Hello,

We clean ventilation ducts and must show our customers each duct before and after the work. For that we need a small wheeled camera crawler on a cable, which one person steers from outside. We expect to sell and use about 150 a year.

It goes in nose first, with its cable on, through access doors 200 mm square, and some ducts are only 150 mm high. In ducts 400 mm wide it must be able to turn round. Our carrying case takes 260 mm of length up to where the free cable begins. One person lifts it from a ladder, so please stay below 3.5 kg.

It should reach 30 m into a duct and still make 0.2 m/s there. Seams and screw tips up to 12 mm high must pass under it. We want a colour picture of the way ahead. The operator must also see where he is backing to, where black and white will do. The light must be dimmable from outside.

Ducts are dusty and sometimes damp: IP54, and easy to wipe clean. If it gets stuck we haul it back by its cable, with up to 150 N. It also gets set down hard, so allow 150 N on any one wheel. The cable must come off without opening anything.

The control box is a separate job. It will give isolated 24 V DC, at most 40 W for the crawler, and has a joystick, a stop button and a monitor for composite video. Tell us what else it must switch.

This is a mid-priced tool: it should look solid, but it isn't a luxury. It will be built by a small metal workshop that welds by hand. There is no money for moulds, and the narrowest die of its press brake is 12 mm wide.

Regards

---

**What the duct asks for**

The door sets the width, the 400 mm duct the steering, and the cable the pull. A 7 mm cable at about 70 g/m, sliding at a friction of 0.4, drags with 30 × 0.07 × 9.81 × 0.4 = 8 N. Bends add to that. The hard cases are 150 N on one wheel and 150 N on the cable.

**1. Steer by running the sides against each other**

A steered axle with 120 mm wheelbase and 30° of lock turns about a point 120 / tan 30° = 208 mm from its middle. It sweeps over 600 mm, too much for the 400 mm duct. Four fixed wheels turning on the spot sweep a circle of about 275 mm.

At 3.0 kg and a friction of 0.8, the wheels resist such a turn with 29.4 × 0.8 × 0.06 = 1.4 N m. Over the 157 mm track that is 9 N a side, or 0.39 N m at a 43 mm wheel radius.

**2. Two motors in the axle tubes, and a chain a side**

- Four motors, two in each axle, need 2 × 54.8 mm of motor and 2 × 18.5 mm of plug: a 147 mm tube where 92 mm fits. The crawler would be about 250 mm wide.
- Two motors in the camera box need 37 mm of height where 22 mm is free under the circuit board's plugs. The roof would rise by 15 mm, and both drives would have to leave the sealed box.
- One motor in each tube fits. The front one drives the left side and the rear one the right, and a 1:1 chain drives each side's second wheel.

The bought 24 V gearmotor is 37 mm across and gives 0.5 N m steadily, against the 0.39 N m above. Straight ahead, two motors pull 2 × 0.5 / 0.043 = 23 N. At 55 rpm the 86 mm wheels run at 0.25 m/s. The control box must limit each motor to 0.7 A, which allows 1.2 N m for short peaks.

The motor's shaft lies 7 mm off its centre. With the shaft on top, the tube hangs 7 mm below the wheel axis and still clears the floor by 16 mm.

**3. Chain and its slack**

05B-1 chain has 8 mm pitch. Forty pitches round two 10-tooth sprockets give exactly 120 mm between axles. The chain runs in the 13 mm between deck and tyre. Its peak pull is 1.2 / 0.0129 = 93 N.

The idle wheel's bearings also sit 7 mm off their plug's centre. Turning that plug from -6° to +25° takes 0.7 mm off the chain's centres or adds 3 mm. No separate tensioner is needed. At full adjustment the wheel stands 0.7 mm lower.

**4. Corners for a hard landing**

Each aluminium plug holds two sealed 10 × 19 × 5 mm bearings, 9 mm between centres, one each side of a solid shoulder. The wheel's middle lies 40 mm outside the inner bearing, so 150 N on a wheel puts 150 × 40 / 9 = 667 N on the outer one. Its static rating is about 840 N. The steel drive hub sees 150 × 31 = 4,650 N mm at that bearing, or 55 MPa on its bored journal.

Wheels are bought 1:10 buggy wheels with spiked tyres. They go on a 12 mm hexagon and an M4 stud, so no mould is needed.

**5. A heavy, low chassis**

The deck is S235 plate, 97 × 154 × 6.35 mm, about 0.7 kg. Aluminium would save half a kilogram, but weight is grip here: at a friction of 0.3 on dust, 3.0 kg pulls 9 N against 8 N of cable.

Two hollow dowels place each 40 mm tube under the deck. They are welded all round, and the one behind each motor is also the closed way for its leads.

**6. A box that lifts off**

The box is 304 sheet, 1.52 mm thick, polished so that it wipes clean. Roof, front and rear wall are one blank with two bends. Every opening stays more than 6 mm from the bend's centre line in the flat, outside half the 12 mm die.

A welded and painted deck is a poor sealing face, so a 3.04 mm stainless tray lies on it, with a foam gasket in a groove. The foam is squeezed from 2 to 1.4 mm, and then metal meets metal. Four M3 screws from below hold the box. Two pins, 10 mm off the middle, let it on one way round only.

**7. Two fixed cameras instead of a turning head**

A turning head needs another motor and a moving seal. Two board cameras, colour in front and monochrome behind, need neither. Each looks through an acetal bezel screwed in from outside. The bezel's square nut also carries the camera, and the box's flange frame keeps it from turning. The glass lies 7 mm behind the bezel's rim.

Beside each camera, three white LEDs stand in polished cups, each sealed by its own O-ring, so no window is needed.

**8. Cable and wiring**

Two motors, cameras and lamps take eight cores, and two coaxial video lines take four more. A 12-way M12 connector in the rear wall carries them all, and the cable unscrews from it outside. The control box must reverse each motor, dim the lamps and switch between the two pictures. The cable's aramid strand ends in its plug.

Inside, every lead plugs into one board under the roof. Only the motor leads join box and chassis, with a loop that lets the box lift 100 mm.

**Making, at 150 a year**

- Deck, tray, hood, side walls, frame and bezel nuts: laser-cut; all but the side walls are then drilled, milled or bent.
- Tubes, dowels, plugs, hubs, sprockets, bezels and reflectors: turned, then milled, drilled or broached.
- Tubes: bored to 37.3 mm after welding, because the heat distorts them.
- Flange frame: faced and tapped after welding.
- Gaskets: cut from sheet.
- Lamp and main boards: FR4, with LEDs and sockets soldered on.
- Bought: gearmotors, chains, bearings, wheels, cameras, connector, cable and fasteners.

**Assembly and service**

1. Weld dowels, tubes and deck; bore the tubes; powder coat; press in the pins.
2. Build each corner on the bench: bearings, O-ring, hub, circlip, motor where there is one, sprocket.
3. Feed the motor leads up through their dowels, slide in the corners and fit their radial screws.
4. Close the chains and set their slack with a face spanner.
5. Screw down the tray on sealant; fit lead bushes and gasket.
6. Weld the box, face and tap its frame, and polish it. Fit connector, lamps and cameras through its open bottom, then bezels and board. Focus and lock each lens before it goes in.
7. Plug in the motors, lower the box and screw it from below.
8. Fit the wheels and the cable.

For service, four screws free the box, and chain slack is set from outside with the wheel off.

**Check against the brief**

- 200 mm door: met, 194.6 mm over the wheel nuts and 111.2 mm high. Only 2.7 mm a side is left, so it must go in straight.
- 150 mm duct: met, 111.2 mm with badges.
- Turning in 400 mm: met for the crawler itself, about 280 mm with both chains at full adjustment; to be tested with the cable, which has to bend round behind it.
- 260 mm length: met, about 231 mm with the bend guard, and 234 mm with the chains at full adjustment.
- 3.5 kg: met, 3.0 kg.
- 12 mm obstacles: met, about 15 mm under the lowest screw heads.
- 0.2 m/s at 30 m: to be tested. For 8 N of drag each motor gives 8 × 0.043 / 2 = 0.17 N m at about 50 rpm, or 0.22 m/s, but at full rated torque the speed falls to 0.19 m/s. Grip on dust is the tighter limit: a right-angle bend multiplies the drag of the cable behind it by about 1.9, so one near the crawler takes more than the 9 N there is. The buyer must say how many bends his ducts have; for such ducts the cable must be lighter or more slippery, or the tyres must grip better.
- 40 W: met, 2 × 0.7 × 24 = 33.6 W for the motors and about 3.4 W for cameras and lamps.
- 150 N on a wheel: met in bearings and hubs for an upright load at the wheel's middle; missed for a landing with the tyre's outer edge on a step, whose lever of up to 56 mm puts 150 × 56 / 9 = 930 N on the outer bearing, above its static rating. Larger bearings or a wider spacing must be drawn before release. The bought wheel is to be tested.
- 150 N on the cable: to be tested, chiefly the plug's grip on the aramid and the thin rear wall.
- IP54: to be tested. The bearings' own lips are the only seal round the hubs.
- Pictures and light: to be tested in a sample duct.
- Cable off without opening anything: met, by one coupling nut.
- Wiping clean: met for the polished box; to be tested round chains and spikes.
- Cost: not costed; parts and workshop hours are still to be priced for 150 a year.

One hazard is still open. Held against a wall on a grippy floor, the crawler can climb and tip over at peak torque. A single limit low enough to prevent that would also stop it turning on such a floor. The control box therefore needs a second, lower limit for when both sides drive the same way; its value must be worked out and agreed with the buyer.

One trade-off stays: a lens can't be refocused without taking its camera out.

design.py (build123d, millimetres) builds the pieces and their assembly, and ends with product, the parts list, where each made piece names the folder of its shop programs. Its other words: bodies: what moves as one, the first standing still; joins: how the copies of a body hold; joints: a tree, each at 0 in the pose drawn; couples: gears, screws, belts and cables; rolls: how it runs on the floor; cables: drawn only; order: each copy with the way it comes from, and how far; show: about six seconds of the product at work; along: threaded on before the wire is fixed; in_place: wound, tied or threaded where it sits; yearly: how many are made in a year; spec: the ratings, loads, sizes and flows of such a product; drives: what moves each axis. Part 1 of 2:

FILE: design.py
"""Tethered duct inspection crawler: two gearmotors, a chain a side, and a camera and lamp at each end."""

import math

from build123d import *


# x to the robot's left, y backward, z up
HEIGHT = 110
WHEELBASE = 120  # 40 pitches of chain on 10 teeth
TRACK = 157
AXLE_Z = 43
LEAD = 0.4  # lead-in chamfer of bores, spigots and shaft ends
CLEAR = {2: 2.4, 3: 3.4, 4: 4.5}  # clearance holes
RUBBER_T, RUBBER_GAP = 1, 0.8  # flat rubber, free and squeezed

# Gearmotor, 37 mm spur box with offset shaft
MOTOR_D, MOTOR_GEARS_L, MOTOR_CAN_D, MOTOR_CAN_L = 37, 24, 34.5, 30.8
MOTOR_OFFSET, MOTOR_RING, MOTOR_TAG_X, MOTOR_TAG_L = 7, 31, 11, 6
MOTOR_BOSS_D, MOTOR_BOSS_L = 12, 6
SHAFT_D, SHAFT_L, SHAFT_FLAT, SHAFT_FLAT_L = 6, 21, 5.5, 12
MOTOR_SCREW_ANGLES = (30, 150, 270)

# Axle tube
TUBE_D, TUBE_L = 40, 92
TUBE_BORE = 37.3  # bored from end to end after welding
TUBE_MOUTH, MOUTH_L = 38, 7  # wider than the O-ring, which passes the screw holes untouched
RAMP_L = (TUBE_MOUTH - TUBE_BORE) / 2 / math.tan(math.radians(30))  # squeezes the O-ring behind the holes
RADIAL_ANGLES, RADIAL_X = (-10, -65), 42  # plug screws, facing inward and down
TENSION = (-6, 25)  # the idler plug turns so far in its slots: 0.7 off the chain's centres, or 3 on for 2.5% of wear
SLOT_MIDDLE = (sum(RADIAL_ANGLES) + sum(TENSION)) / 2
TUBE_Z = AXLE_Z - MOTOR_OFFSET
BEAD_AT, BEAD_R, BEAD_X, RIPPLES, RIPPLE_PITCH, RIPPLE_R = (-9.5, 15), 6.5, 8.5, 6, 2.2, 2.5  # two welds at mid-span

# Two hollow dowels place each tube under the deck; welded all round, they are a closed way for the motor leads
DOWEL_X, DOWEL_D, DOWEL_L, DOWEL_BORE, DOWEL_SPIGOT_D, DOWEL_SPIGOT_L = 28.5, 11.9, 6, 9.1, 10.95, 1.25
DOWEL_HOLE, DOWEL_SPIGOT_HOLE, DOWEL_WELD_D = 12, 11, 15

# Bearings 6800-2RS, two at each corner against a shoulder, and the plugs that hold them; z = 0 is the tube's end
BEARING_BORE, BEARING_D, BEARING_W, BEARING_INNER_D, BEARING_LIP = 10, 19, 5, 12.9, 17
BEARING_SEAT, BEARING_GAP = 18.99, 4  # a light press, M7: the shoulder takes the thrust
PLUG_D, PLUG_LAND_D, PLUG_LAND_L, PLUG_FLANGE_D, PLUG_FLANGE_L = 37.25, 37.95, 6.7, 39.6, 1
MOTOR_PLUG_L, IDLER_PLUG_L, NOSE_D, NOSE_L = 18.5, 11, 23, 4
PLUG_CORD, PLUG_RING_BORE, PLUG_GROOVE_D, PLUG_GROOVE_W, PLUG_GROOVE_Z = 1, 35.5, 35.7, 1.3, -9.9
PLUG_SCREW_HOLE, PLUG_THREAD_L, HEAD_ROOM_D = 3.2, 6, 6.1
SPANNER_HOLE, SPANNER_L, SPANNER_R, SPANNER_ANGLES = 2.7, 2, 15, (240, 300)  # a face spanner with 2.5 pins turns the idler plug
NOSE_X, MOTOR_X = TUBE_L / 2 + NOSE_L, TUBE_L / 2 - MOTOR_PLUG_L
BEARING_XS = (NOSE_X - BEARING_W, NOSE_X - 2 * BEARING_W - BEARING_GAP)

# Roller chain ISO 606 05B-1 and its sprocket
CHAIN_X, CHAIN_PITCH, ROLLER_D, CHAIN_PIN_D, CHAIN_PIN_L = 54.5, 8, 5, 2.3, 7.8
CHAIN_INSIDE, CHAIN_PLATE_T, CHAIN_PLATE_H, CHAIN_WAIST = 3, 0.8, 7.1, 5.2
TEETH, TOOTH_W, TOOTH_TAPER, SPROCKET_D, TOOTH_TAPER_D = 10, 2.8, 0.6, 28, 23
PITCH_R = CHAIN_PITCH / 2 / math.sin(math.pi / TEETH)
SPROCKET_HEX, SPROCKET_HUB_D, SPROCKET_L = 12, 17, 8.6  # the hub's hexagon carries the torque
SPROCKET_X = CHAIN_X - TOOTH_W / 2
SET_SCREW_Z, SET_SCREW_ANGLE, SET_SCREW_D, SET_SCREW_L = 6, 240, 3, 3  # on a flat; it only keeps the sprocket on its collar

# Wheel, as on 1:10 model buggies: 12 mm hexagon, M4 stud
TYRE_D, TYRE_W, CROWN_R, TYRE_WALL, TYRE_SHOULDER_R = 80, 32.6, 46, 2, 2.5
SPIKE_ROWS, SPIKE_H, SPIKE_FOOT_D, SPIKE_TIP_D = 40, 3.1, 3.8, 1
SPIKE_PLACES = (-13.2, -6.4, 3.6, 10.4)  # across the tread; every second row is mirrored
RIM_W, RIM_LIP_D, RIM_LIP_T, RIM_SEAT_D, RIM_BORE = 32, 58.5, 1.2, 54.5, 52
DISH_Z, DISH_EDGE_Z, DISH_T, RIM_BOSS_D, RIM_BOSS_Z, RIM_SOCKET_Z, RIM_HEX = 10, 5, 2, 17, 1.5, 7, 12
SPOKES, WINDOW_R, WINDOW_AT, RIB_W, RIB_H = 5, 14.5, 33, 1.6, 3
WASHER_T, WASHER_D = 0.8, 9

# Wheel hubs; z = 0 is the step that bears on the outer bearing's inner ring
HUB_HEX, HUB_BAR_D, STUD_D, STUD_L, STUD_THREAD_L = 11.9, 14.287, 4, 7.9, 6.4
JOURNAL_D = 9.97  # slides into its bearings, so that no force goes through their balls
HUB_STEP_D, HUB_STEP_L = 12.8, 0.8
HUB_COLLAR_Z, HUB_HEX_Z = SPROCKET_X - NOSE_X, TRACK / 2 + RIM_SOCKET_Z - NOSE_X
CLIP_T, CLIP_GROOVE_D, CLIP_GROOVE_W, CLIP_PLAY, CLIP_MARGIN = 1, 9.6, 1.1, 0.05, 1  # DIN 471 10 x 1
CLIP_Z = BEARING_XS[1] - CLIP_PLAY - NOSE_X
JOURNAL_L = -CLIP_Z + CLIP_GROOVE_W + CLIP_MARGIN
HUB_BORE, HUB_FLAT, HUB_D_Z, HUB_D_L = 6.02, 5.53, -10, 9  # D-bore for the gearmotor's 6 mm shaft, 5.5 over its flat
HUB_ENTRY, HUB_PILOT, HUB_CHIP_L = 6.2, 5, 7  # before the D-bore, and behind it for the broach's chips

# Deck and tray
DECK_W, DECK_L, DECK_T, DECK_R, DECK_EDGE = 97, 154, 6.35, 3, 0.5
BOX_W, BOX_L, TRAY_T, TRAY_R = 92, 145, 3.04, 1.5
TRAY_EDGE = 0.4  # the seam between walls and tray
DECK_Z = TUBE_Z + TUBE_D / 2
TRAY_Z = DECK_Z + DECK_T
FLOOR_Z = TRAY_Z + TRAY_T
DOWELS = [(x, y) for x in (-DOWEL_X, DOWEL_X) for y in (-WHEELBASE / 2, WHEELBASE / 2)]
WIRE_HOLES, WIRE_HOLE_D = [DOWELS[0], DOWELS[-1]], 10.7  # over the dowels behind the motors
BUSH_BORE, BUSH_D, BUSH_L, BUSH_PROUD = 7, 9, 12, 1  # keeps the leads from chafing; the dowel's welds are the seal
TRAY_SCREWS = [(x, y) for x in (-12, 12) for y in (-42, 42)]
FIXING_X = 37.5
BOX_SCREWS = [(x, y) for x in (-FIXING_X, FIXING_X) for y in (-30, 30)]  # from below, between the tubes
BOX_PINS = [(x, 10) for x in (-FIXING_X, FIXING_X)]  # place tray and box, one way round only
PIN_D, PIN_L, PIN_SEAT, PIN_HOLE = 3, 12, 2.98, 3.1  # ISO 2338 m6, pressed into the deck
BONDED_BORE, BONDED_LIP_D, BONDED_D, BONDED_T, BONDED_LIP_T = 3.6, 4.7, 7.5, 1, 1.25  # seals under the box screws
BOX_GASKET_T, BOX_GASKET_W, GROOVE_W, GROOVE_T, GROOVE_INSET, GROOVE_R = 2, 2.8, 3.2, 1.4, 3.9, 3  # foam, in the tray's groove

# Box; it stands on the tray
WALL, BEND_R = 1.52, 1.52
SIDE_EDGE_R = 0.6  # as far as polishing rounds a welded corner
BOX_H = HEIGHT - FLOOR_Z
HOOD_W = BOX_W - 2 * WALL
FRAME_T, FRAME_PLAY = 2.9, 0.15  # faced after welding, flush with the walls' edges
FRAME_W, FRAME_L = HOOD_W - 2 * FRAME_PLAY, BOX_L - 2 * WALL - 2 * FRAME_PLAY
OPENING_W, OPENING_L, OPENING_R = 68, 132, 3
BADGE_W, BADGE_L, BADGE_T, BADGE_X, BADGE_Y = 37, 15, 1.2, 22.5, 60.5
FRONT, REAR = -1, 1
CAMERA_Z = 86.3
CAMERA_X = {FRONT: -16, REAR: -20.5}
LAMP_AT = {FRONT: (24.5, 90), REAR: (11.5, 92)}  # both openings lie clear of the brake's die
CONNECTOR_AT, CONNECTOR_HOLE = (30, 78.6), 16.3  # M16 x 1.5; the frame keeps its hexagon from turning

# Bezel; z = 0 is the face that bears on its gasket
BEZEL_D, BEZEL_H, BEZEL_BORE, BEZEL_OUTER_R, BEZEL_INNER_R = 43, 7, 32.4, 4, 1
BEZEL_STEP_Z, BEZEL_WELL_D, BEZEL_FLOOR_Z = 1.4, 28, -2.8
BEZEL_COLLAR_D, BEZEL_COLLAR_Z = 21.5, -1.5
NOTCH_W, NOTCH_SPAN, NOTCH_T, NOTCH_R = 6, 31.8, 1.2, 1.8  # a blade key screws the bezel in from outside
BEZEL_THREAD, BEZEL_PITCH, BEZEL_SPIGOT_L, BEZEL_THREAD_L, BEZEL_HOLE = 32, 1, 7.8, 5.8, 32.3
BEZEL_LAND_D, BEZEL_GASKET_BORE, BEZEL_GASKET_D = 36, 36.2, 41  # the land seats on the wall inside the gasket
LENS_HOLE, LENS_CORD, LENS_GROOVE_D, LENS_GROOVE_W, LENS_GROOVE_Z = 17.2, 1.5, 19.4, 2, -6.3
RING_W, RING_T, RING_R = 35.8, 4.76, 1  # square, and close over the frame, which keeps it from turning

# Board camera, 32 mm square with M12 x 0.5 lens; z = 0 is the front of its board
LENS_D, GLASS_D, LENS_FRONT, LENS_HEAD_L = 17, 13.2, 19, 6.5
CAMERA_W, CAMERA_HOLES, PCB_T, CAMERA_SPACER_L, CAMERA_SOCKET_Y, CAMERA_SOCKET_L = 32, 28, 1.6, 13, -6, 7
CAMERA_BACK = WALL + RING_T + CAMERA_SPACER_L  # from the wall's outer face

# Lamp; z = 0 is the flange that is bonded to the inside of the wall
LAMP_HOLE, LAMP_SPIGOT_D, LAMP_SPIGOT_L, LED_RING_R, CUP_D, LED_HOLE = 20.5, 20.2, 0.8, 5.4, 8.6, 5.1
LED_D, LED_H, LED_FLANGE_D, LED_FLANGE_H, LED_PITCH, LED_ANGLE = 5, 8.6, 5.8, 1, 2.54, 90
LAMP_D, LAMP_L, LAMP_BOSS_D, LAMP_THREAD_L, LAMP_SCREW_HOLE = 24, 5.6, 4, 4.2, 2.2
LED_CORD, LED_GROOVE_D, LED_GROOVE_L = 1, 6.6, 1.3  # an O-ring round each LED
LAMP_PADS = [(2.1, -9.6), (-2.1, -9.6)]  # plus and minus
LAMP_RELIEF_Y, LAMP_RELIEF_T = -7.2, 2.5  # the reflector stands 3.5 off the pads' solder joints
LAMP_BOARD_BACK = WALL + LAMP_L + LED_FLANGE_H + PCB_T

# Main board and its JST sockets; it hangs face down under the roof
BOARD_W, BOARD_L, BOARD_R, BOARD_HOLE_D = 64, 48, 3, 3.2
BOARD_HOLES = [(x, y) for x in (-28, 28) for y in (-20, 20)]
WELD_STUD_D, WELD_STUD_L, WELD_STUD_FLANGE_D, WELD_STUD_FLANGE_L, WELD_STUD_THREAD_L = 5, 10, 6.5, 1, 5  # ISO 13918 IT, tapped M3
SERIES = {  # pitch, length beyond the outer pins, width, pins from the keyed side, height, height with plug, pin
    "XH": (2.5, 2.45, 5.75, 2.35, 7, 9.8, 0.64),
    "PH": (2, 1.95, 4.5, 1.7, 6, 8, 0.5),
}
SOCKET_WALL, SOCKET_FLOOR, CONTACT_GRIP = 0.7, 2, 0.04
SOCKETS = {  # series, ways, middle of the pins on the board, drill
    "J1": ("XH", 12, (6, 9), 0.95),  # tether
    "J2": ("XH", 2, (-18, -20), 1),  # left motor
    "J3": ("XH", 2, (3.5, 19), 1),  # right motor
    "J4": ("PH", 2, (27, -2), 0.75),  # front lamp
    "J5": ("PH", 2, (18.25, -12), 0.75),  # rear lamp
    "J6": ("XH", 3, (-8, 19), 0.95),  # front camera
    "J7": ("XH", 3, (-24, -2), 0.95),  # rear camera
}

# Leads
WIRE_D, WIRE_BEND_R, LEAD_Z, CORE_Z = 1.2, 5, 80.3, 75
MOTOR_LEAD_X, LOOP_AT, LOOP_R = 30.8, (18, 15), 10

# Tether and its M12 connector, IEC 61076-2-101, A-coded, 12 ways; z = 0 is the inside of the wall
TETHER_D, GUARD_D, GUARD_TIP_D, GUARD_Z, GUARD_L, GUARD_SAG = 7, 12.5, 8.4, 21.5, 35, 10
SHELL_D, SHELL_THREAD_L, SHELL_AF, SHELL_HEX_H, SHELL_TAIL_D, SHELL_TAIL_L = 16, 7, 20, 4, 14, 9
SHELL_NUT_AF, SHELL_NUT_H, SHELL_RING_BORE, SHELL_CORD, SHELL_GROOVE_D, SHELL_GROOVE_T = 19, 3, 16.5, 1, 18.8, 0.75
MATE_D, MATE_L, INSERT_D, INSERT_Z, CONTACT_D, CONTACT_L, CONTACT_RINGS = 12, 16, 8.4, 8, 0.76, 6, ((3.15, 9), (1.2, 3))
COUPLING_D, COUPLING_Z, COUPLING_L, COLLAR_L, NECK_D = 15, 9, 12, 2, 9.6

# Screw heads: diameter, height, key
BUTTON = {3: (5.7, 1.65, 2), 4: (7.6, 2.2, 2.5)}  # ISO 7380
CAP = {2: (3.8, 2, 1.5), 3: (5.5, 3, 2.5)}  # ISO 4762

UP = (Align.CENTER, Align.CENTER, Align.MIN)
DOWN = (Align.CENTER, Align.CENTER, Align.MAX)


def section(*points):
    """Half section of a turned shape, from (diameter, z) corners."""
    with BuildSketch(Plane.XZ, mode=Mode.PRIVATE) as sketch:
        Polygon(*[(d / 2, z) for d, z in points], align=None)
    return sketch.sketch


def polar(r, angle):
    return r * math.cos(math.radians(angle)), r * math.sin(math.radians(angle))


def radial(angle, r, z):
    """A place on a round face about z, looking outward."""
    return Plane((*polar(r, angle), z), x_dir=(0, 0, 1), z_dir=(*polar(1, angle), 0)).location


def wall_plane(end, z=0):
    """The outer face of the front or rear wall, looking outward, with y up."""
    return Plane((0, end * BOX_L / 2, z), x_dir=(-end, 0, 0), z_dir=(0, end, 0))


def on_wall(end, x, z, out=0):
    return Pos(x, 0, z) * wall_plane(end).location * Pos(0, 0, out)


def on_axle(side, end, x, z=AXLE_Z):
    """A place x from the middle along an axle, looking outward, with y up."""
    return Plane((side * x, end * WHEELBASE / 2, z), x_dir=(0, side, 0), z_dir=(side, 0, 0)).location


def pin_places(series, ways):
    return [((k - (ways - 1) / 2) * SERIES[series][0], 0) for k in range(ways)]


def led_places():
    """Each LED on its board, with its legs along the ring."""
    return [Pos(*polar(LED_RING_R, a)) * Rot(0, 0, a - 90) for a in range(LED_ANGLE, LED_ANGLE + 360, 120)]


# ---------------------------------------------------------------- chassis

def make_deck():
    with BuildPart() as deck:
        with BuildSketch():
            RectangleRounded(DECK_W, DECK_L, DECK_R)
        extrude(amount=DECK_T)
        chamfer(deck.edges().group_by(Axis.Z)[-1], DECK_EDGE)
        with Locations((0, 0, DECK_T)):
            with Locations(*DOWELS):
                CounterSinkHole(DOWEL_HOLE / 2, DOWEL_WELD_D / 2, counter_sink_angle=90)  # for the dowel's weld
            with Locations(*BOX_SCREWS):
                Hole(CLEAR[3] / 2)
            with Locations(*BOX_PINS):
                Hole(PIN_SEAT / 2)
            with Locations(*TRAY_SCREWS):
                Hole(2)  # M4
        with Locations(*DOWELS):
            Cone(DOWEL_WELD_D / 2, 0, DOWEL_WELD_D / 2, align=UP, mode=Mode.SUBTRACT)  # clears the dowel's weld to the tube
    return deck.part


def tension_slot():
    """Where the round ends of an idler screw's slot lie, across the tube, seen from between both slots."""
    slack, tight = (RADIAL_ANGLES[0] + turn - SLOT_MIDDLE for turn in TENSION)
    return polar(TUBE_MOUTH / 2, slack)[1], polar(TUBE_D / 2, tight)[1]


def make_axle_tube():
    end = TUBE_L / 2
    half = [(TUBE_D, end), (2 * TUBE_MOUTH - TUBE_BORE, end), (TUBE_MOUTH, end - RAMP_L), (TUBE_MOUTH, end - MOUTH_L), (TUBE_BORE, end - MOUTH_L - RAMP_L)]
    with BuildPart() as tube:
        revolve(section(*half, *[(d, -z) for d, z in reversed(half)]), Axis.Z)
        with Locations(*[radial(90, TUBE_D / 2, z) for z in (-DOWEL_X, DOWEL_X)]):
            Cylinder(DOWEL_SPIGOT_HOLE / 2, TUBE_D / 4, align=DOWN, mode=Mode.SUBTRACT)
        with Locations(*[radial(a, TUBE_D / 2, RADIAL_X) for a in RADIAL_ANGLES]):
            Cylinder(PLUG_SCREW_HOLE / 2, TUBE_D / 4, align=DOWN, mode=Mode.SUBTRACT)
        near, far = tension_slot()
        with BuildSketch(Plane(radial(SLOT_MIDDLE, TUBE_D / 2, -RADIAL_X))):
            with GridLocations(0, near + far, 1, 2):
                SlotCenterToCenter(far - near, CLEAR[3], rotation=90)
        extrude(amount=-TUBE_D / 4, mode=Mode.SUBTRACT)
    return tube.part


def make_tube_dowel():
    foot, mouth = -DOWEL_SPIGOT_L, DOWEL_BORE + 2 * LEAD
    with BuildPart() as dowel:
        revolve(section(
            (mouth, foot), (DOWEL_SPIGOT_D, foot), (DOWEL_SPIGOT_D, 0), (DOWEL_D, 0), (DOWEL_D, DOWEL_L - LEAD), (DOWEL_D - 2 * LEAD, DOWEL_L),
            (mouth, DOWEL_L), (DOWEL_BORE, DOWEL_L - LEAD), (DOWEL_BORE, foot + LEAD)), Axis.Z)
    return dowel.part


def make_weld_bead():
    """Weld metal as it is laid, from the root outward, in the flare between tube and deck; z is the tube's axis."""
    with BuildSketch(Plane.XZ) as ripples:
        with Locations((BEAD_R - RIPPLE_R, 0)):
            Rectangle(BEAD_R - RIPPLE_R, (RIPPLES - 1) * RIPPLE_PITCH + 2 * RIPPLE_R, align=(Align.MAX, Align.CENTER))
            with GridLocations(0, RIPPLE_PITCH, 1, RIPPLES):
                Circle(RIPPLE_R)
    with BuildPart() as bead:
        revolve(Pos(*BEAD_AT) * ripples.sketch, Axis((*BEAD_AT, 0), (0, 0, 1)))
        Cylinder(TUBE_D / 2, TUBE_L, mode=Mode.SUBTRACT)
        split(bisect_by=Plane.XZ.offset(-TUBE_D / 2), keep=Keep.TOP)
    return bead.part


# ---------------------------------------------------------------- drive

def plug_radial_angles(driven):
    return [a if driven else 180 - a for a in RADIAL_ANGLES]


def plug_blank(driven):
    """Both plugs: the O-ring's groove, the radial M3 threads, and off centre the nose and two bearing seats."""
    inner, groove_top = -(MOTOR_PLUG_L if driven else IDLER_PLUG_L), PLUG_GROOVE_Z + PLUG_GROOVE_W
    outer_seat, inner_seat = (x - TUBE_L / 2 for x in BEARING_XS)
    mouth = BEARING_SEAT + 2 * LEAD
    bore = section(
        (0, NOSE_L), (mouth, NOSE_L), (BEARING_SEAT, NOSE_L - LEAD), (BEARING_SEAT, outer_seat), (BEARING_LIP, outer_seat),
        (BEARING_LIP, inner_seat + BEARING_W), (BEARING_SEAT, inner_seat + BEARING_W), (BEARING_SEAT, inner_seat),
        (mouth, inner_seat - LEAD), (mouth, inner), (0, inner))
    with BuildPart() as blank:
        revolve(section(
            (0, inner), (PLUG_D - 2 * LEAD, inner), (PLUG_D, inner + LEAD), (PLUG_D, PLUG_GROOVE_Z), (PLUG_GROOVE_D, PLUG_GROOVE_Z),
            (PLUG_GROOVE_D, groove_top), (PLUG_D, groove_top), (PLUG_D, -PLUG_LAND_L - RAMP_L), (PLUG_LAND_D, -PLUG_LAND_L),
            (PLUG_LAND_D, 0), (PLUG_FLANGE_D, 0), (PLUG_FLANGE_D, PLUG_FLANGE_L), (0, PLUG_FLANGE_L)), Axis.Z)
        with Locations((0, MOTOR_OFFSET)):
            Cylinder(NOSE_D / 2, NOSE_L, align=UP)
        revolve(Pos(0, MOTOR_OFFSET) * bore, Axis((0, MOTOR_OFFSET, 0), (0, 0, 1)), mode=Mode.SUBTRACT)
        with Locations(*[radial(a, PLUG_LAND_D / 2, RADIAL_X - TUBE_L / 2) for a in plug_radial_angles(driven)]):
            Cylinder(1.5, PLUG_THREAD_L, align=DOWN, mode=Mode.SUBTRACT)
    return blank.part


def make_motor_plug():
    blank = plug_blank(True)
    with BuildPart() as plug:
        add(blank)
        with Locations(*[(*polar(MOTOR_RING / 2, a), PLUG_FLANGE_L) for a in MOTOR_SCREW_ANGLES]):
            Hole(CLEAR[3] / 2)  # the screws enter 2.5: more than 3 would jam the gears
            Cylinder(HEAD_ROOM_D / 2, NOSE_L, align=UP, mode=Mode.SUBTRACT)
    return plug.part


def make_idler_plug():
    blank = plug_blank(False)
    with BuildPart() as plug:
        add(blank)
        with Locations(*[(*polar(SPANNER_R, a), PLUG_FLANGE_L) for a in SPANNER_ANGLES]):
            Hole(SPANNER_HOLE / 2, SPANNER_L)
            with Locations(Location((0, 0, -SPANNER_L), (180, 0, 0))):
                Cone(SPANNER_HOLE / 2, 0, 0.3 * SPANNER_HOLE, align=UP, mode=Mode.SUBTRACT)  # the drill's point
    return plug.part


def make_idler_hub():
    tip, bevel, groove = HUB_HEX_Z + STUD_L, (HUB_BAR_D - HUB_HEX) / 4, CLIP_Z - CLIP_GROOVE_W
    with BuildPart() as hub:
        revolve(section(
            (0, -JOURNAL_L), (JOURNAL_D - 2 * LEAD, -JOURNAL_L), (JOURNAL_D, LEAD - JOURNAL_L), (JOURNAL_D, groove), (CLIP_GROOVE_D, groove),
            (CLIP_GROOVE_D, CLIP_Z), (JOURNAL_D, CLIP_Z), (JOURNAL_D, 0), (HUB_STEP_D, 0), (HUB_STEP_D, HUB_STEP_L), (HUB_BAR_D, HUB_STEP_L),
            (HUB_BAR_D, HUB_HEX_Z - bevel), (HUB_HEX, HUB_HEX_Z), (STUD_D, HUB_HEX_Z), (STUD_D, tip - LEAD), (STUD_D - 2 * LEAD, tip), (0, tip)), Axis.Z)
        with BuildSketch(Plane.XY.offset(HUB_COLLAR_Z)):
            Circle(HUB_BAR_D)
            RegularPolygon(HUB_HEX / 2, 6, major_radius=False, rotation=30, mode=Mode.SUBTRACT)
        extrude(amount=HUB_HEX_Z - HUB_COLLAR_Z, mode=Mode.SUBTRACT)
    return hub.part


def d_bore():
    with BuildSketch(mode=Mode.PRIVATE) as sketch:
        Circle(HUB_BORE / 2)
        with Locations((0, HUB_BORE / 2 - HUB_FLAT)):
            Rectangle(HUB_BORE, HUB_BORE, align=(Align.CENTER, Align.MAX), mode=Mode.SUBTRACT)
    return sketch.sketch


def make_drive_hub():
    blank, profile, floor = make_idler_hub(), d_bore(), HUB_D_Z + HUB_D_L + HUB_CHIP_L
    with BuildPart() as hub:
        add(blank)
        revolve(section(
            (0, -JOURNAL_L), (HUB_ENTRY + 2 * LEAD, -JOURNAL_L), (HUB_ENTRY, LEAD - JOURNAL_L), (HUB_ENTRY, HUB_D_Z),
            (HUB_PILOT, HUB_D_Z + LEAD), (HUB_PILOT, floor), (0, floor)), Axis.Z, mode=Mode.SUBTRACT)
        extrude(Pos(0, 0, HUB_D_Z) * profile, amount=HUB_D_L, mode=Mode.SUBTRACT)
    return hub.part


def tooth_gap():
    """One flank of the ISO 606 gap on +x: the seat's floor, where seat meets flank, the tip, and both radii."""
    seat_r, flank_r = 0.51 * ROLLER_D, 0.12 * ROLLER_D * (TEETH + 2)
    half = 70 - 45 / TEETH
    meet = Vector(PITCH_R, 0) + Vector(*polar(seat_r, 180 - half))
    centre = Vector(PITCH_R, 0) + Vector(*polar(seat_r + flank_r, 180 - half))
    tip = centre + Vector(*polar(flank_r, 25 - half))
    return (PITCH_R - seat_r, 0), (meet.X, meet.Y), (tip.X, tip.Y), seat_r, flank_r


def make_sprocket():
    mouth = SPROCKET_HEX + 2 * LEAD
    floor, meet, tip, _, flank_r = tooth_gap()
    with BuildSketch() as gap:
        with BuildLine():
            ThreePointArc((meet[0], -meet[1]), floor, meet)
            RadiusArc(meet, tip, -flank_r)
            Polyline(tip, (SPROCKET_D, tip[1]), (SPROCKET_D, -tip[1]), (tip[0], -tip[1]))
            RadiusArc((tip[0], -tip[1]), (meet[0], -meet[1]), -flank_r)
        make_face()
        Circle(SPROCKET_D / 2 + LEAD, mode=Mode.INTERSECT)
    with BuildPart() as sprocket:
        revolve(section(
            (mouth, 0), (TOOTH_TAPER_D, 0), (SPROCKET_D, TOOTH_TAPER), (SPROCKET_D, TOOTH_W - TOOTH_TAPER), (TOOTH_TAPER_D, TOOTH_W),
            (SPROCKET_HUB_D, TOOTH_W), (SPROCKET_HUB_D, SPROCKET_L), (0, SPROCKET_L), (0, mouth / 2)), Axis.Z)
        with BuildSketch():
            with PolarLocations(0, TEETH):
                add(gap.sketch)
        extrude(amount=TOOTH_W, mode=Mode.SUBTRACT)
        with BuildSketch():
            RegularPolygon(SPROCKET_HEX / 2, 6, major_radius=False, rotation=30)
        extrude(amount=SPROCKET_L, mode=Mode.SUBTRACT)
        with Locations(radial(SET_SCREW_ANGLE, 0, SET_SCREW_Z)):
            Cylinder(SET_SCREW_D / 2, SPROCKET_HUB_D / 2, align=UP, mode=Mode.SUBTRACT)  # M3
    return sprocket.part


def make_chain():
    # The loop round two sprockets on the x axis; its links are drawn as one solid
    wrap = [polar(PITCH_R, k * 360 / TEETH) for k in range(-(TEETH // 4), TEETH // 4 + 1)]
    x, y = WHEELBASE / 2 + wrap[-1][0], wrap[-1][1]
    half = [(WHEELBASE / 2 + u, v) for u, v in wrap] + [(x - k * CHAIN_PITCH, y) for k in range(1, round(2 * x / CHAIN_PITCH))]
    pins = [Vector(p) for p in half] + [-Vector(p) for p in half]
    links = [Location((p + q) / 2, math.degrees(math.atan2(q.Y - p.Y, q.X - p.X))) for p, q in zip(pins, pins[1:] + pins[:1])]
    eye_x, eye_y = polar(CHAIN_PLATE_H / 2, 60)
    eye_x = CHAIN_PITCH / 2 - eye_x
    with BuildSketch() as plate:
        with BuildLine():
            for s in (-1, 1):
                ThreePointArc((s * eye_x, eye_y), (s * (CHAIN_PITCH + CHAIN_PLATE_H) / 2, 0), (s * eye_x, -eye_y))
                ThreePointArc((-eye_x, s * eye_y), (0, s * CHAIN_WAIST / 2), (eye_x, s * eye_y))
        make_face()
    with BuildPart() as chain:
        with Locations(*pins):
            Cylinder(CHAIN_PIN_D / 2, CHAIN_PIN_L)
            Cylinder(ROLLER_D / 2, CHAIN_INSIDE)
        for inside, places in ((CHAIN_INSIDE / 2, links[1::2]), (CHAIN_INSIDE / 2 + CHAIN_PLATE_T + 0.1, links[::2])):
            with BuildSketch(Plane.XY.offset(inside), Plane.XY.offset(-inside - CHAIN_PLATE_T)):
                with Locations(*places):
                    add(plate.sketch)
            extrude(amount=CHAIN_PLATE_T, dir=(0, 0, 1))
    return chain.part


def make_motor():
    back = -MOTOR_GEARS_L - MOTOR_CAN_L
    with BuildPart() as motor:
        with Locations((0, -MOTOR_OFFSET, 0)):
            Cylinder(MOTOR_D / 2, MOTOR_GEARS_L, align=DOWN)
            Cylinder(MOTOR_CAN_D / 2, -back, align=DOWN)
            with PolarLocations(MOTOR_RING / 2, 6, 30):
                Cylinder(1.5, 3, align=DOWN, mode=Mode.SUBTRACT)  # M3
        fillet(motor.edges().group_by(Axis.Z)[0], 2)
        Cylinder(MOTOR_BOSS_D / 2, MOTOR_BOSS_L, align=UP)
        Cylinder(SHAFT_D / 2 + 0.03, 2 * MOTOR_BOSS_L, mode=Mode.SUBTRACT)
        with Locations((0, -MOTOR_OFFSET, back)):
            Cylinder(5, 2.5, align=DOWN)  # rear bearing
            with Locations((-MOTOR_TAG_X, 0), (MOTOR_TAG_X, 0)):
                Box(0.5, 3, MOTOR_TAG_L, align=DOWN)  # terminals
    return motor.part


def make_motor_shaft():
    with BuildPart() as shaft:
        with Locations((0, 0, SHAFT_L)):
            Cylinder(SHAFT_D / 2, SHAFT_L + MOTOR_BOSS_L - 0.1, align=DOWN)
        chamfer(shaft.edges().group_by(Axis.Z)[-1], LEAD)
        with Locations((0, SHAFT_D / 2 - SHAFT_FLAT, SHAFT_L)):
            Box(SHAFT_D, SHAFT_D, SHAFT_FLAT_L, align=(Align.CENTER, Align.MAX, Align.MAX), mode=Mode.SUBTRACT)
    return shaft.part


def make_bearing_outer():
    with BuildPart() as ring:
        Cylinder(BEARING_D / 2, BEARING_W, align=UP)
        chamfer(ring.edges().filter_by(GeomType.CIRCLE), 0.3)
        Hole(BEARING_INNER_D / 2 + 0.2)
        with Locations((0, 0, 0), (0, 0, BEARING_W)):
            Cylinder(BEARING_LIP / 2 - 0.2, 0.4, mode=Mode.SUBTRACT)  # the seals lie below the faces
    return ring.part


def make_sleeve(bore, d, length):
    """Inner rings, washers, spacers and bushes."""
    with BuildPart() as sleeve:
        Cylinder(d / 2, length, align=UP)
        Hole(bore / 2)
    return sleeve.part


def make_circlip():
    inner, width, lug, gap = CLIP_GROOVE_D / 2, 1.8, 3.3, 2.4
    with BuildPart() as clip:
        with BuildSketch():
            with Locations((0, 0.2 * width)):
                Circle(inner + 0.8 * width)
            Rectangle(gap + 6, inner + lug, align=(Align.CENTER, Align.MAX))
            Circle(inner + lug, mode=Mode.INTERSECT)
            Circle(inner, mode=Mode.SUBTRACT)
            Rectangle(gap, 2 * inner + lug, align=(Align.CENTER, Align.MAX), mode=Mode.SUBTRACT)
            with Locations((-2.7, -6), (2.7, -6)):
                Circle(0.75, mode=Mode.SUBTRACT)  # for the pliers
        extrude(amount=CLIP_T)
    return clip.part


def make_o_ring(bore, cord):
    with BuildPart() as ring:
        Torus((bore + cord) / 2, cord / 2)
    return ring.part


# ---------------------------------------------------------------- wheel; z = 0 is the middle of the tread

def carcass(inset):
    """Half section of the tyre, inset from its outside, down to the rim."""
    crown_r, half = CROWN_R - inset, TYRE_W / 2 - inset * 1.75
    with BuildSketch(Plane.XZ, mode=Mode.PRIVATE) as sketch:
        with Locations((TYRE_D / 2 - CROWN_R, 0)):
            Circle(crown_r)
        with Locations((RIM_SEAT_D / 2, 0)):
            Rectangle(TYRE_D, 2 * half, align=(Align.MIN, Align.CENTER), mode=Mode.INTERSECT)
        fillet([v for v in sketch.vertices() if v.X > RIM_LIP_D / 2], TYRE_SHOULDER_R - inset)
    return sketch.sketch


def spike_places():
    places = []
    for row in range(SPIKE_ROWS):
        for across in SPIKE_PLACES:
            lean = math.degrees(math.asin(across / CROWN_R)) * (-1) ** row
            places.append(Rot(0, 0, row * 360 / SPIKE_ROWS) * Pos(TYRE_D / 2 - CROWN_R, 0) * Rot(0, 90 - lean, 0) * Pos(0, 0, CROWN_R + SPIKE_H))
    return places


def make_tyre():
    outside, inside, r, sunk = carcass(0), carcass(TYRE_WALL), TYRE_D / 2, 0.6
    with BuildPart() as tyre:
        revolve(outside, Axis.Z)
        revolve(inside, Axis.Z, mode=Mode.SUBTRACT)
        with Locations((0, 0, RIM_W / 2), (0, 0, -RIM_W / 2)):
            Cylinder(RIM_LIP_D / 2, 2 * RIM_LIP_T, mode=Mode.SUBTRACT)  # beads, behind the rim's lips
        revolve(section((2 * r - 1, -0.25), (2 * r + 0.5, -0.15), (2 * r + 0.5, 0.15), (2 * r - 1, 0.25)), Axis.Z)  # mould line
        with Locations((0, 0, TYRE_W / 2), (0, 0, -TYRE_W / 2)):
            Torus(r - 6.5, 0.35)  # sidewall rib
        with Locations(*spike_places()):
            Cone(SPIKE_FOOT_D / 2 + sunk * (SPIKE_FOOT_D - SPIKE_TIP_D) / 2 / SPIKE_H, SPIKE_TIP_D / 2, SPIKE_H + sunk, align=DOWN)
    return tyre.part


def make_tyre_foam():
    inside = carcass(TYRE_WALL)
    with BuildPart() as foam:
        revolve(inside, Axis.Z)
    return foam.part


def make_rim():
    half, lip, flare = RIM_W / 2, RIM_W / 2 - RIM_LIP_T, RIM_LIP_D - 2
    with BuildPart() as rim:
        revolve(section(  # dish
            (RIM_BOSS_D - 2, DISH_Z), (RIM_BORE + 1, DISH_EDGE_Z), (RIM_BORE + 1, DISH_EDGE_Z - DISH_T), (RIM_BOSS_D - 2, DISH_Z - DISH_T)), Axis.Z)
        with BuildSketch():
            with PolarLocations(WINDOW_AT, SPOKES):
                Circle(WINDOW_R)
        extrude(amount=half, mode=Mode.SUBTRACT)
        rib = section((RIM_BOSS_D - 2, DISH_Z - 1), (RIM_BORE + 1, DISH_EDGE_Z - 1), (RIM_BORE + 1, DISH_EDGE_Z - DISH_T - RIB_H), (RIM_BOSS_D - 2, RIM_BOSS_Z + 1))
        for k in range(SPOKES):
            extrude(Rot(0, 0, (k + 0.5) * 360 / SPOKES) * rib, amount=RIB_W / 2, both=True)
        revolve(section(  # barrel with its lips
            (RIM_LIP_D, half), (flare, half), (flare, half - 0.5), (RIM_BORE, half - 1.5), (RIM_BORE, 1.5 - half), (flare, 0.5 - half), (flare, -half),
            (RIM_LIP_D, -half), (RIM_LIP_D, -lip), (RIM_SEAT_D, -lip), (RIM_SEAT_D, lip), (RIM_LIP_D, lip)), Axis.Z)
        revolve(section((STUD_D + 0.2, RIM_BOSS_Z), (RIM_BOSS_D, RIM_BOSS_Z), (RIM_BOSS_D, DISH_Z - 1), (RIM_BOSS_D - 2, DISH_Z), (STUD_D + 0.2, DISH_Z)), Axis.Z)
        with BuildSketch():
            RegularPolygon(RIM_HEX / 2, 6, major_radius=False, rotation=30)
        extrude(amount=RIM_SOCKET_Z, mode=Mode.SUBTRACT)
    return rim.part


# ---------------------------------------------------------------- tray and box

def gasket_band(width):
    """A band on the line of the tray's groove."""
    with BuildSketch(mode=Mode.PRIVATE) as band:
        for grow, mode in ((width, Mode.ADD), (-width, Mode.SUBTRACT)):
            RectangleRounded(BOX_W - 2 * GROOVE_INSET + grow, BOX_L - 2 * GROOVE_INSET + grow, GROOVE_R + grow / 2, mode=mode)
    return band.sketch


def make_tray():
    groove = gasket_band(GROOVE_W)
    with BuildPart() as tray:
        with BuildSketch():
            RectangleRounded(BOX_W, BOX_L, TRAY_R)
            with Locations(*WIRE_HOLES):
                Circle(WIRE_HOLE_D / 2, mode=Mode.SUBTRACT)
        extrude(amount=TRAY_T)
        chamfer(tray.edges().group_by(Axis.Z)[-1], TRAY_EDGE)
        for places, d in ((TRAY_SCREWS, CLEAR[4]), (BOX_SCREWS, CLEAR[3]), (BOX_PINS, PIN_HOLE)):
            with Locations(*places):
                Hole(d / 2)
        extrude(Pos(0, 0, TRAY_T - GROOVE_T) * groove, amount=GROOVE_T, mode=Mode.SUBTRACT)
    return tray.part


def hood_openings():
    """End, x, z above the box's lower edge, and diameter of each."""
    holes = [(end, CAMERA_X[end], CAMERA_Z, BEZEL_HOLE) for end in (FRONT, REAR)]
    holes += [(end, *LAMP_AT[end], LAMP_HOLE) for end in (FRONT, REAR)] + [(REAR, *CONNECTOR_AT, CONNECTOR_HOLE)]
    return [(end, x, z - FLOOR_Z, d) for end, x, z, d in holes]


def box_outline(inset):
    """The box from the side, standing on the x axis."""
    with BuildSketch(mode=Mode.PRIVATE) as outline:
        Rectangle(BOX_L - 2 * inset, BOX_H - inset, align=(Align.CENTER, Align.MIN))
        fillet(outline.vertices().group_by(Axis.Y)[-1], BEND_R + WALL - inset)
    return outline.sketch


def make_hood():
    band = box_outline(0) - box_outline(WALL)
    with BuildPart() as hood:
        extrude(Plane.YZ * band, amount=HOOD_W / 2, both=True)
        for end, x, z, d in hood_openings():
            with Locations(on_wall(end, x, z)):
                Cylinder(d / 2, WALL, align=DOWN, mode=Mode.SUBTRACT)
    return hood.part


def make_side_wall():
    outline = box_outline(0)
    with BuildPart() as wall:
        extrude(outline, amount=WALL)
        fillet(wall.edges().group_by(Axis.Z)[-1].sort_by(Axis.Y)[1:], SIDE_EDGE_R)
    return wall.part


def make_flange_frame():
    with BuildPart() as frame:
        with BuildSketch():
            Rectangle(FRAME_W, FRAME_L)
            RectangleRounded(OPENING_W, OPENING_L, OPENING_R, mode=Mode.SUBTRACT)
        extrude(amount=FRAME_T)
        with Locations(*BOX_SCREWS):
            Hole(1.5)  # M3
        with Locations(*BOX_PINS):
            Hole(PIN_HOLE / 2)
    return frame.part


def make_box_gasket():
    band = gasket_band(BOX_GASKET_W)
    with BuildPart() as gasket:
        extrude(band, amount=BOX_GASKET_T)
    return gasket.part


def make_badge():
    with BuildPart() as badge:
        with BuildSketch():
            RectangleRounded(BADGE_W, BADGE_L, 3)
        extrude(amount=BADGE_T)
        fillet(badge.edges().group_by(Axis.Z)[-1], 1)
    return badge.part


# ---------------------------------------------------------------- cameras

def make_bezel():
    back, groove_top = -BEZEL_SPIGOT_L, LENS_GROOVE_Z + LENS_GROOVE_W
    with BuildPart() as bezel:
        revolve(section(
            (BEZEL_D, 0), (BEZEL_D, BEZEL_H), (BEZEL_BORE, BEZEL_H), (BEZEL_BORE, BEZEL_STEP_Z), (BEZEL_WELL_D, BEZEL_STEP_Z),
            (BEZEL_WELL_D, BEZEL_FLOOR_Z), (BEZEL_COLLAR_D, BEZEL_FLOOR_Z), (BEZEL_COLLAR_D, BEZEL_COLLAR_Z),
            (LENS_HOLE, BEZEL_COLLAR_Z), (LENS_HOLE, groove_top), (LENS_GROOVE_D, groove_top),
            (LENS_GROOVE_D, LENS_GROOVE_Z), (LENS_HOLE, LENS_GROOVE_Z), (LENS_HOLE, back + LEAD), (LENS_HOLE + 2 * LEAD, back),
            (BEZEL_THREAD - 2 * LEAD, back), (BEZEL_THREAD, back + LEAD), (BEZEL_THREAD, -RUBBER_GAP),
            (BEZEL_LAND_D, -RUBBER_GAP), (BEZEL_LAND_D, 0)), Axis.Z)
        fillet(bezel.edges().group_by(Axis.Z)[-1].sort_by(SortBy.RADIUS)[-1], BEZEL_OUTER_R)
        fillet(bezel.edges().group_by(Axis.Z)[-1].sort_by(SortBy.RADIUS)[0], BEZEL_INNER_R)
        with BuildSketch(Plane.XY.offset(BEZEL_STEP_Z)):
            RectangleRounded(NOTCH_W, NOTCH_SPAN, NOTCH_R)
        extrude(amount=-NOTCH_T, mode=Mode.SUBTRACT)
    return bezel.part


def make_bezel_gasket():
    with BuildPart() as gasket:
        Cylinder(BEZEL_GASKET_D / 2, RUBBER_T, align=UP)
        Hole(BEZEL_GASKET_BORE / 2)
    return gasket.part


def make_bezel_ring():  # the bezel's nut, which also carries the camera
    with BuildPart() as ring:
        with BuildSketch():
            RectangleRounded(RING_W, RING_W, RING_R)
            with GridLocations(CAMERA_HOLES, CAMERA_HOLES, 2, 2):
                Circle(1, mode=Mode.SUBTRACT)  # M2
        extrude(amount=RING_T)
        with Locations((0, 0, RING_T)):
            CounterSinkHole(BEZEL_THREAD / 2, BEZEL_THREAD / 2 + LEAD, counter_sink_angle=90)
    return ring.part


def make_camera_board():
    with BuildPart() as board:
        with BuildSketch():
            RectangleRounded(CAMERA_W, CAMERA_W, 1)
            with GridLocations(CAMERA_HOLES, CAMERA_HOLES, 2, 2):
                Circle(1.1, mode=Mode.SUBTRACT)
        extrude(amount=-PCB_T)
        Box(8, 8, 1.5, align=UP)  # sensor
        with Locations((0, 4, -PCB_T)):
            Box(9, 9, 1.2, align=DOWN)  # video processor
        with Locations((0, CAMERA_SOCKET_Y, -PCB_T)):
            Box(8, 4.5, CAMERA_SOCKET_L, align=DOWN)  # keyed socket with the lead's plug
    return board.part


def make_lens():
    head = LENS_FRONT - LENS_HEAD_L
    with BuildPart() as lens:
        Box(17, 17, 4, align=UP)  # holder
        revolve(section(  # holder's tube, lock ring, M12 x 0.5 barrel and head
            (0, 4), (14, 4), (14, 9.5), (15.5, 9.5), (15.5, 11.3), (12, 11.3), (12, head), (LENS_D, head),
            (LENS_D, LENS_FRONT - LEAD), (LENS_D - 2 * LEAD, LENS_FRONT), (GLASS_D + 1.4, LENS_FRONT), (GLASS_D, LENS_FRONT - 0.7),
            (GLASS_D, LENS_FRONT - 1.2), (GLASS_D + 1.4, LENS_FRONT - 1.2), (GLASS_D + 1.4, LENS_FRONT - 2), (0, LENS_FRONT - 2)), Axis.Z)
        Box(12, 12, 3, align=UP, mode=Mode.SUBTRACT)
        Hole(4.5)
    return lens.part


def make_lens_glass():
    low, r = LENS_FRONT - 2, GLASS_D / 2
    with BuildPart() as glass:
        with BuildSketch(Plane.XZ):
            with BuildLine():
                Polyline((0, low + 3), (0, low), (r, low), (r, low + 1))
                TangentArc((0, low + 3), (r, low + 1), tangent=(1, 0))
            make_face()
        revolve(axis=Axis.Z)
        with Locations((0, 0, low)):
            Cylinder(r + 0.7, 0.8, align=UP)  # edge, under the barrel's lip
    return glass.part


# ---------------------------------------------------------------- lamps and main board

def make_reflector():
    back = -LAMP_L - LED_FLANGE_H
    with BuildPart() as reflector:
        revolve(section(
            (0, back), (LAMP_BOSS_D, back), (LAMP_BOSS_D, -LAMP_L), (LAMP_D, -LAMP_L), (LAMP_D, 0), (LAMP_SPIGOT_D, 0),
            (LAMP_SPIGOT_D, LAMP_SPIGOT_L), (0, LAMP_SPIGOT_L)), Axis.Z)
        with Locations((0, 0, LAMP_SPIGOT_L)):
            with PolarLocations(LED_RING_R, 3, LED_ANGLE):
                CounterSinkHole(LED_HOLE / 2, CUP_D / 2, counter_sink_angle=90)
        with Locations((0, 0, -LAMP_L)):
            with PolarLocations(LED_RING_R, 3, LED_ANGLE):
                Cylinder(LED_GROOVE_D / 2, LED_GROOVE_L, align=UP, mode=Mode.SUBTRACT)
        with Locations((0, LAMP_RELIEF_Y, -LAMP_L)):
            Box(LAMP_D, LAMP_D, LAMP_RELIEF_T, align=(Align.CENTER, Align.MAX, Align.MIN), mode=Mode.SUBTRACT)
        with Locations((0, 0, back)):
            Cylinder(1, LAMP_THREAD_L, align=UP, mode=Mode.SUBTRACT)  # M2
    return reflector.part


def make_lamp_board():
    with BuildPart() as board:
        with BuildSketch():
            Circle(LAMP_D / 2)
            Circle(LAMP_SCREW_HOLE / 2, mode=Mode.SUBTRACT)
            with Locations(*led_places()):
                with GridLocations(LED_PITCH, 0, 2, 1):
                    Circle(0.45, mode=Mode.SUBTRACT)
            with Locations(*LAMP_PADS):
                Circle(0.45, mode=Mode.SUBTRACT)
        extrude(amount=PCB_T)
    return board.part


def make_led():
    with BuildPart() as led:
        Cylinder(LED_D / 2, LED_H - LED_D / 2, align=UP)
        with Locations((0, 0, LED_H - LED_D / 2)):
            Sphere(LED_D / 2)
        Cylinder(LED_FLANGE_D / 2, LED_FLANGE_H, align=UP)
        with GridLocations(LED_PITCH, 0, 2, 1):
            Box(0.5, 0.5, PCB_T + 1, align=DOWN)
    return led.part


def make_main_board():
    with BuildPart() as board:
        with BuildSketch():
            RectangleRounded(BOARD_W, BOARD_L, BOARD_R)
            with Locations(*BOARD_HOLES):
                Circle(BOARD_HOLE_D / 2, mode=Mode.SUBTRACT)
            for series, ways, at, drill in SOCKETS.values():
                with Locations(at):
                    with Locations(*pin_places(series, ways)):
                        Circle(drill / 2, mode=Mode.SUBTRACT)
        extrude(amount=PCB_T)
    return board.part


def plug_outline(series, ways):
    """The plug from above, with the two ribs that key it."""
    pitch, beyond, width, keyed = SERIES[series][:4]
    with BuildSketch(mode=Mode.PRIVATE) as outline:
        with Locations((0, keyed - width / 2)):
            Rectangle((ways - 1) * pitch + 2 * (beyond - SOCKET_WALL), width - 2 * SOCKET_WALL)
        with Locations((0, keyed - SOCKET_WALL)):
            with GridLocations((ways - 1) * pitch, 0, 2, 1):
                Rectangle(0.8, 2 * SOCKET_WALL)
    return outline.sketch


def make_socket(series, ways):
    pitch, beyond, width, keyed, height, _, pin = SERIES[series]
    room = plug_outline(series, ways)
    with BuildPart() as socket:
        with Locations((0, keyed - width / 2)):
            Box((ways - 1) * pitch + 2 * beyond, width, height, align=UP)
        extrude(Pos(0, 0, SOCKET_FLOOR) * room, amount=height, mode=Mode.SUBTRACT)
        with Locations((0, 0, height - 1)):
            with Locations(*pin_places(series, ways)):
                Box(pin, pin, height + PCB_T + 0.5, align=DOWN)
    return socket.part


def make_plug(series, ways):
    top, pin = SERIES[series][5:]
    outline = plug_outline(series, ways)
    with BuildPart() as plug:
        extrude(Pos(0, 0, SOCKET_FLOOR) * outline, amount=top - SOCKET_FLOOR)
        with Locations((0, 0, top)):
            with Locations(*pin_places(series, ways)):
                Box(pin - CONTACT_GRIP, pin - CONTACT_GRIP, top, align=DOWN, mode=Mode.SUBTRACT)
                Cylinder(WIRE_D / 2 + 0.1, 1.5, align=DOWN, mode=Mode.SUBTRACT)
    return plug.part


# ---------------------------------------------------------------- tether

def contact_places():
    return [polar(r, 270 + k * 360 / count) for r, count in CONTACT_RINGS for k in range(count)]


def make_connector_shell():
    with BuildPart() as shell:
        with BuildSketch():
            RegularPolygon(SHELL_AF / 2, 6, major_radius=False)
        extrude(amount=-SHELL_HEX_H)
        Cylinder(SHELL_GROOVE_D / 2, SHELL_GROOVE_T, align=DOWN, mode=Mode.SUBTRACT)
        revolve(section(
            (0, -SHELL_TAIL_L), (SHELL_TAIL_D, -SHELL_TAIL_L), (SHELL_TAIL_D, -SHELL_HEX_H), (SHELL_D, -SHELL_HEX_H),
            (SHELL_D, SHELL_THREAD_L - LEAD), (SHELL_D - 2 * LEAD, SHELL_THREAD_L), (MATE_D, SHELL_THREAD_L),
            (MATE_D, MATE_L - LEAD), (MATE_D - 2 * LEAD, MATE_L), (0, MATE_L)), Axis.Z)
        Hole(INSERT_D / 2)
    return shell.part

def make_connector_insert():
    with BuildPart() as insert:
        with Locations((0, 0, INSERT_Z)):
            Cylinder(INSERT_D / 2, INSERT_Z + SHELL_TAIL_L, align=DOWN)
            with Locations(*contact_places()):
                Cylinder(CONTACT_D / 2, CONTACT_L, align=UP)
    return insert.part


def make_cable_plug():
    nose, collar = INSERT_D - 0.2, MATE_D - 0.2
    with BuildPart() as plug:
        revolve(section(
            (0, INSERT_Z + LEAD), (nose, INSERT_Z + LEAD), (nose, MATE_L), (collar, MATE_L), (collar, MATE_L + COLLAR_L),
            (NECK_D, MATE_L + COLLAR_L), (NECK_D, GUARD_Z), (0, GUARD_Z)), Axis.Z)
        with Locations(*[(x, y, INSERT_Z) for x, y in contact_places()]):
            Cylinder(CONTACT_D / 2, CONTACT_L + LEAD, align=UP, mode=Mode.SUBTRACT)
    return plug.part


def make_coupling_nut():
    with BuildPart() as nut:
        with Locations((0, 0, COUPLING_Z)):
            Cylinder(COUPLING_D / 2, COUPLING_L, align=UP)
            chamfer(nut.edges().filter_by(GeomType.CIRCLE), LEAD)
            with PolarLocations(COUPLING_D / 2, 24):
                Cylinder(LEAD, COUPLING_L, align=UP, mode=Mode.SUBTRACT)  # knurl
        Cylinder(MATE_D / 2, MATE_L + COLLAR_L, align=UP, mode=Mode.SUBTRACT)
        Hole(NECK_D / 2 + 0.1)
    return nut.part


def guard_station(part):
    """A place along the bend guard, which sags under the tether: 0 at the cable plug, 1 at its tip."""
    sag, slope = GUARD_SAG * (3 - 2 * part) * part**2, GUARD_SAG * 6 * (1 - part) * part / GUARD_L
    return Plane((0, -sag, GUARD_Z + part * GUARD_L), x_dir=(1, 0, 0), z_dir=(0, -slope, 1))


def make_bend_guard():
    steps = 10
    with BuildPart() as guard:
        for k in range(steps + 1):
            with BuildSketch(guard_station(k / steps)):
                Circle(GUARD_D / 2 - (GUARD_D - GUARD_TIP_D) / 2 * (k / steps) ** 4)
        loft()
        for k in range(steps + 1):
            with BuildSketch(guard_station(k / steps)):
                Circle(TETHER_D / 2 + 0.1)
        loft(mode=Mode.SUBTRACT)
    return guard.part


# ---------------------------------------------------------------- fasteners

def make_screw(heads, d, length):
    head_d, head_h, key = heads[d]
    with BuildPart() as screw:
        Cylinder(head_d / 2, head_h, align=UP)
        fillet(screw.edges().group_by(Axis.Z)[-1], 0.84 * head_h if heads is BUTTON else 0.1 * d)
        Cylinder(d / 2, length, align=DOWN)
        chamfer(screw.edges().group_by(Axis.Z)[0], 0.12 * d)
        with BuildSketch(Plane.XY.offset(head_h)):
            RegularPolygon(key / 2, 6, major_radius=False)
        extrude(amount=-0.6 * head_h, mode=Mode.SUBTRACT)
    return screw.part


def make_set_screw():
    with BuildPart() as screw:
        Cylinder(SET_SCREW_D / 2, SET_SCREW_L, align=DOWN)
        chamfer(screw.edges().group_by(Axis.Z)[0], 0.12 * SET_SCREW_D)
        with BuildSketch():
            RegularPolygon(SET_SCREW_D / 4, 6, major_radius=False)
        extrude(amount=-0.4 * SET_SCREW_L, mode=Mode.SUBTRACT)
    return screw.part


def make_nut(d, across, height):
    with BuildPart() as nut:
        with BuildSketch():
            RegularPolygon(across / 2, 6, major_radius=False)
            Circle(d / 2, mode=Mode.SUBTRACT)
        extrude(amount=height)
    return nut.part


def make_dome_nut():
    with BuildPart() as nut:
        Cylinder(4.05, 3.2, align=UP)
        chamfer(nut.edges().filter_by(GeomType.CIRCLE), 0.45)
        with BuildSketch():
            RegularPolygon(3.5, 6, major_radius=False)
        extrude(amount=3.2, mode=Mode.INTERSECT)
        Cylinder(3.25, 8, align=UP)
        fillet(nut.edges().group_by(Axis.Z)[-1], 3.1)
        Cylinder(STUD_D / 2, 4.8, align=UP, mode=Mode.SUBTRACT)
    return nut.part


def make_box_pin():
    with BuildPart() as pin:
        Cylinder(PIN_D / 2, PIN_L, align=UP)
        chamfer(pin.edges().filter_by(GeomType.CIRCLE), 0.1 * PIN_D)
    return pin.part


def make_weld_stud():
    with BuildPart() as stud:
        Cylinder(WELD_STUD_FLANGE_D / 2, WELD_STUD_FLANGE_L, align=UP)
        Cylinder(WELD_STUD_D / 2, WELD_STUD_L, align=UP)
        with Locations((0, 0, WELD_STUD_L)):
            Hole(1.5, WELD_STUD_THREAD_L)  # M3
    return stud.part


# ---------------------------------------------------------------- where things stand

LEFT, RIGHT = 1, -1
DRIVEN = [(LEFT, FRONT), (RIGHT, REAR)]
IDLE = [(RIGHT, FRONT), (LEFT, REAR)]  # the other ends of the same two tubes
CORNERS = DRIVEN + IDLE
ENDS = (FRONT, REAR)
RIM_TURNS = (0, 120, 60, 240)  # each wheel on its hexagon
FLIP = Rot(180, 0, 0)
CONNECTOR_PLACE = on_wall(REAR, *CONNECTOR_AT, -WALL)
ROOF_PLACE = Pos(0, 0, HEIGHT - WALL) * FLIP
BOARD_PLACE = ROOF_PLACE * Pos(0, 0, WELD_STUD_L)


def camera_place(end):
    return on_wall(end, CAMERA_X[end], CAMERA_Z, -CAMERA_BACK)


def bezel_place(end, z=0):
    return on_wall(end, CAMERA_X[end], CAMERA_Z, RUBBER_GAP + z)


def lamp_board_place(end):
    return on_wall(end, *LAMP_AT[end], -LAMP_BOARD_BACK)


def socket_place(name):
    return BOARD_PLACE * Pos(*SOCKETS[name][2], PCB_T)


def set_screw_place(corner):
    return on_axle(*corner, SPROCKET_X) * radial(SET_SCREW_ANGLE, HUB_HEX / 2 + SET_SCREW_L, SET_SCREW_Z)


def camera_screw_places(z):
    return [camera_place(end) * Pos(a * CAMERA_HOLES / 2, b * CAMERA_HOLES / 2, z) for end in ENDS for a in (-1, 1) for b in (-1, 1)]


def plug_screw_places():
    return [on_axle(*corner, RADIAL_X, TUBE_Z) * radial(a, TUBE_D / 2, 0) for corner in CORNERS for a in plug_radial_angles(corner in DRIVEN)]


if __name__ == "__main__":
    tube, dowel, bead, side_wall = make_axle_tube(), make_tube_dowel(), make_weld_bead(), make_side_wall()
    motor, motor_shaft, motor_plug, idler_plug = make_motor(), make_motor_shaft(), make_motor_plug(), make_idler_plug()
    drive_hub, idler_hub, circlip, chain, sprocket = make_drive_hub(), make_idler_hub(), make_circlip(), make_chain(), make_sprocket()
    outer_ring, inner_ring = make_bearing_outer(), make_sleeve(BEARING_BORE, BEARING_INNER_D, BEARING_W)
    tyre, foam, rim, dome_nut, washer = make_tyre(), make_tyre_foam(), make_rim(), make_dome_nut(), make_sleeve(4.3, WASHER_D, WASHER_T)
    bezel, bezel_gasket, bezel_ring = make_bezel(), make_bezel_gasket(), make_bezel_ring()
    camera, lens, glass, camera_spacer = make_camera_board(), make_lens(), make_lens_glass(), make_sleeve(2.2, 4, CAMERA_SPACER_L)
    reflector, lamp_board, led, badge = make_reflector(), make_lamp_board(), make_led(), make_badge()
    plug_seal, lens_seal, led_seal = make_o_ring(PLUG_RING_BORE, PLUG_CORD), make_o_ring(LENS_D, LENS_CORD), make_o_ring(LED_D, LED_CORD)
    bonded_ring, bonded_lip = make_sleeve(BONDED_LIP_D, BONDED_D, BONDED_T), make_sleeve(BONDED_BORE, BONDED_LIP_D, BONDED_LIP_T)
    bush = make_sleeve(BUSH_BORE, BUSH_D, BUSH_L)
    box_pin, weld_stud, set_screw = make_box_pin(), make_weld_stud(), make_set_screw()
    motor_screw, plug_screw, tray_screw = make_screw(BUTTON, 3, 22), make_screw(BUTTON, 3, 6), make_screw(BUTTON, 4, 8)
    board_screw, box_screw = make_screw(BUTTON, 3, 5), make_screw(BUTTON, 3, 16)
    camera_screw, lamp_screw = make_screw(CAP, 2, 18), make_screw(CAP, 2, 5)
    motor_socket, lamp_socket, camera_socket = make_socket("XH", 2), make_socket("PH", 2), make_socket("XH", 3)
    motor_lead_plug, lamp_plug, camera_plug = make_plug("XH", 2), make_plug("PH", 2), make_plug("XH", 3)
    bearings = [on_axle(*corner, x) for x in BEARING_XS for corner in CORNERS]
    assembly = Compound(children=[
        Pos(0, 0, DECK_Z) * make_deck(),  # Deck-1
        *[on_axle(*corner, 0, TUBE_Z) * tube for corner in DRIVEN],  # Axle tube
        *[Pos(x, y, DECK_Z) * dowel for x, y in DOWELS],  # Tube dowel
        *[on_axle(*corner, x, TUBE_Z) * bead for corner in DRIVEN for x in (-BEAD_X, BEAD_X)],  # Weld bead
        *[on_axle(*corner, TUBE_L / 2, TUBE_Z) * motor_plug for corner in DRIVEN],  # Motor plug
        *[on_axle(*corner, TUBE_L / 2, TUBE_Z) * idler_plug for corner in IDLE],  # Idler plug
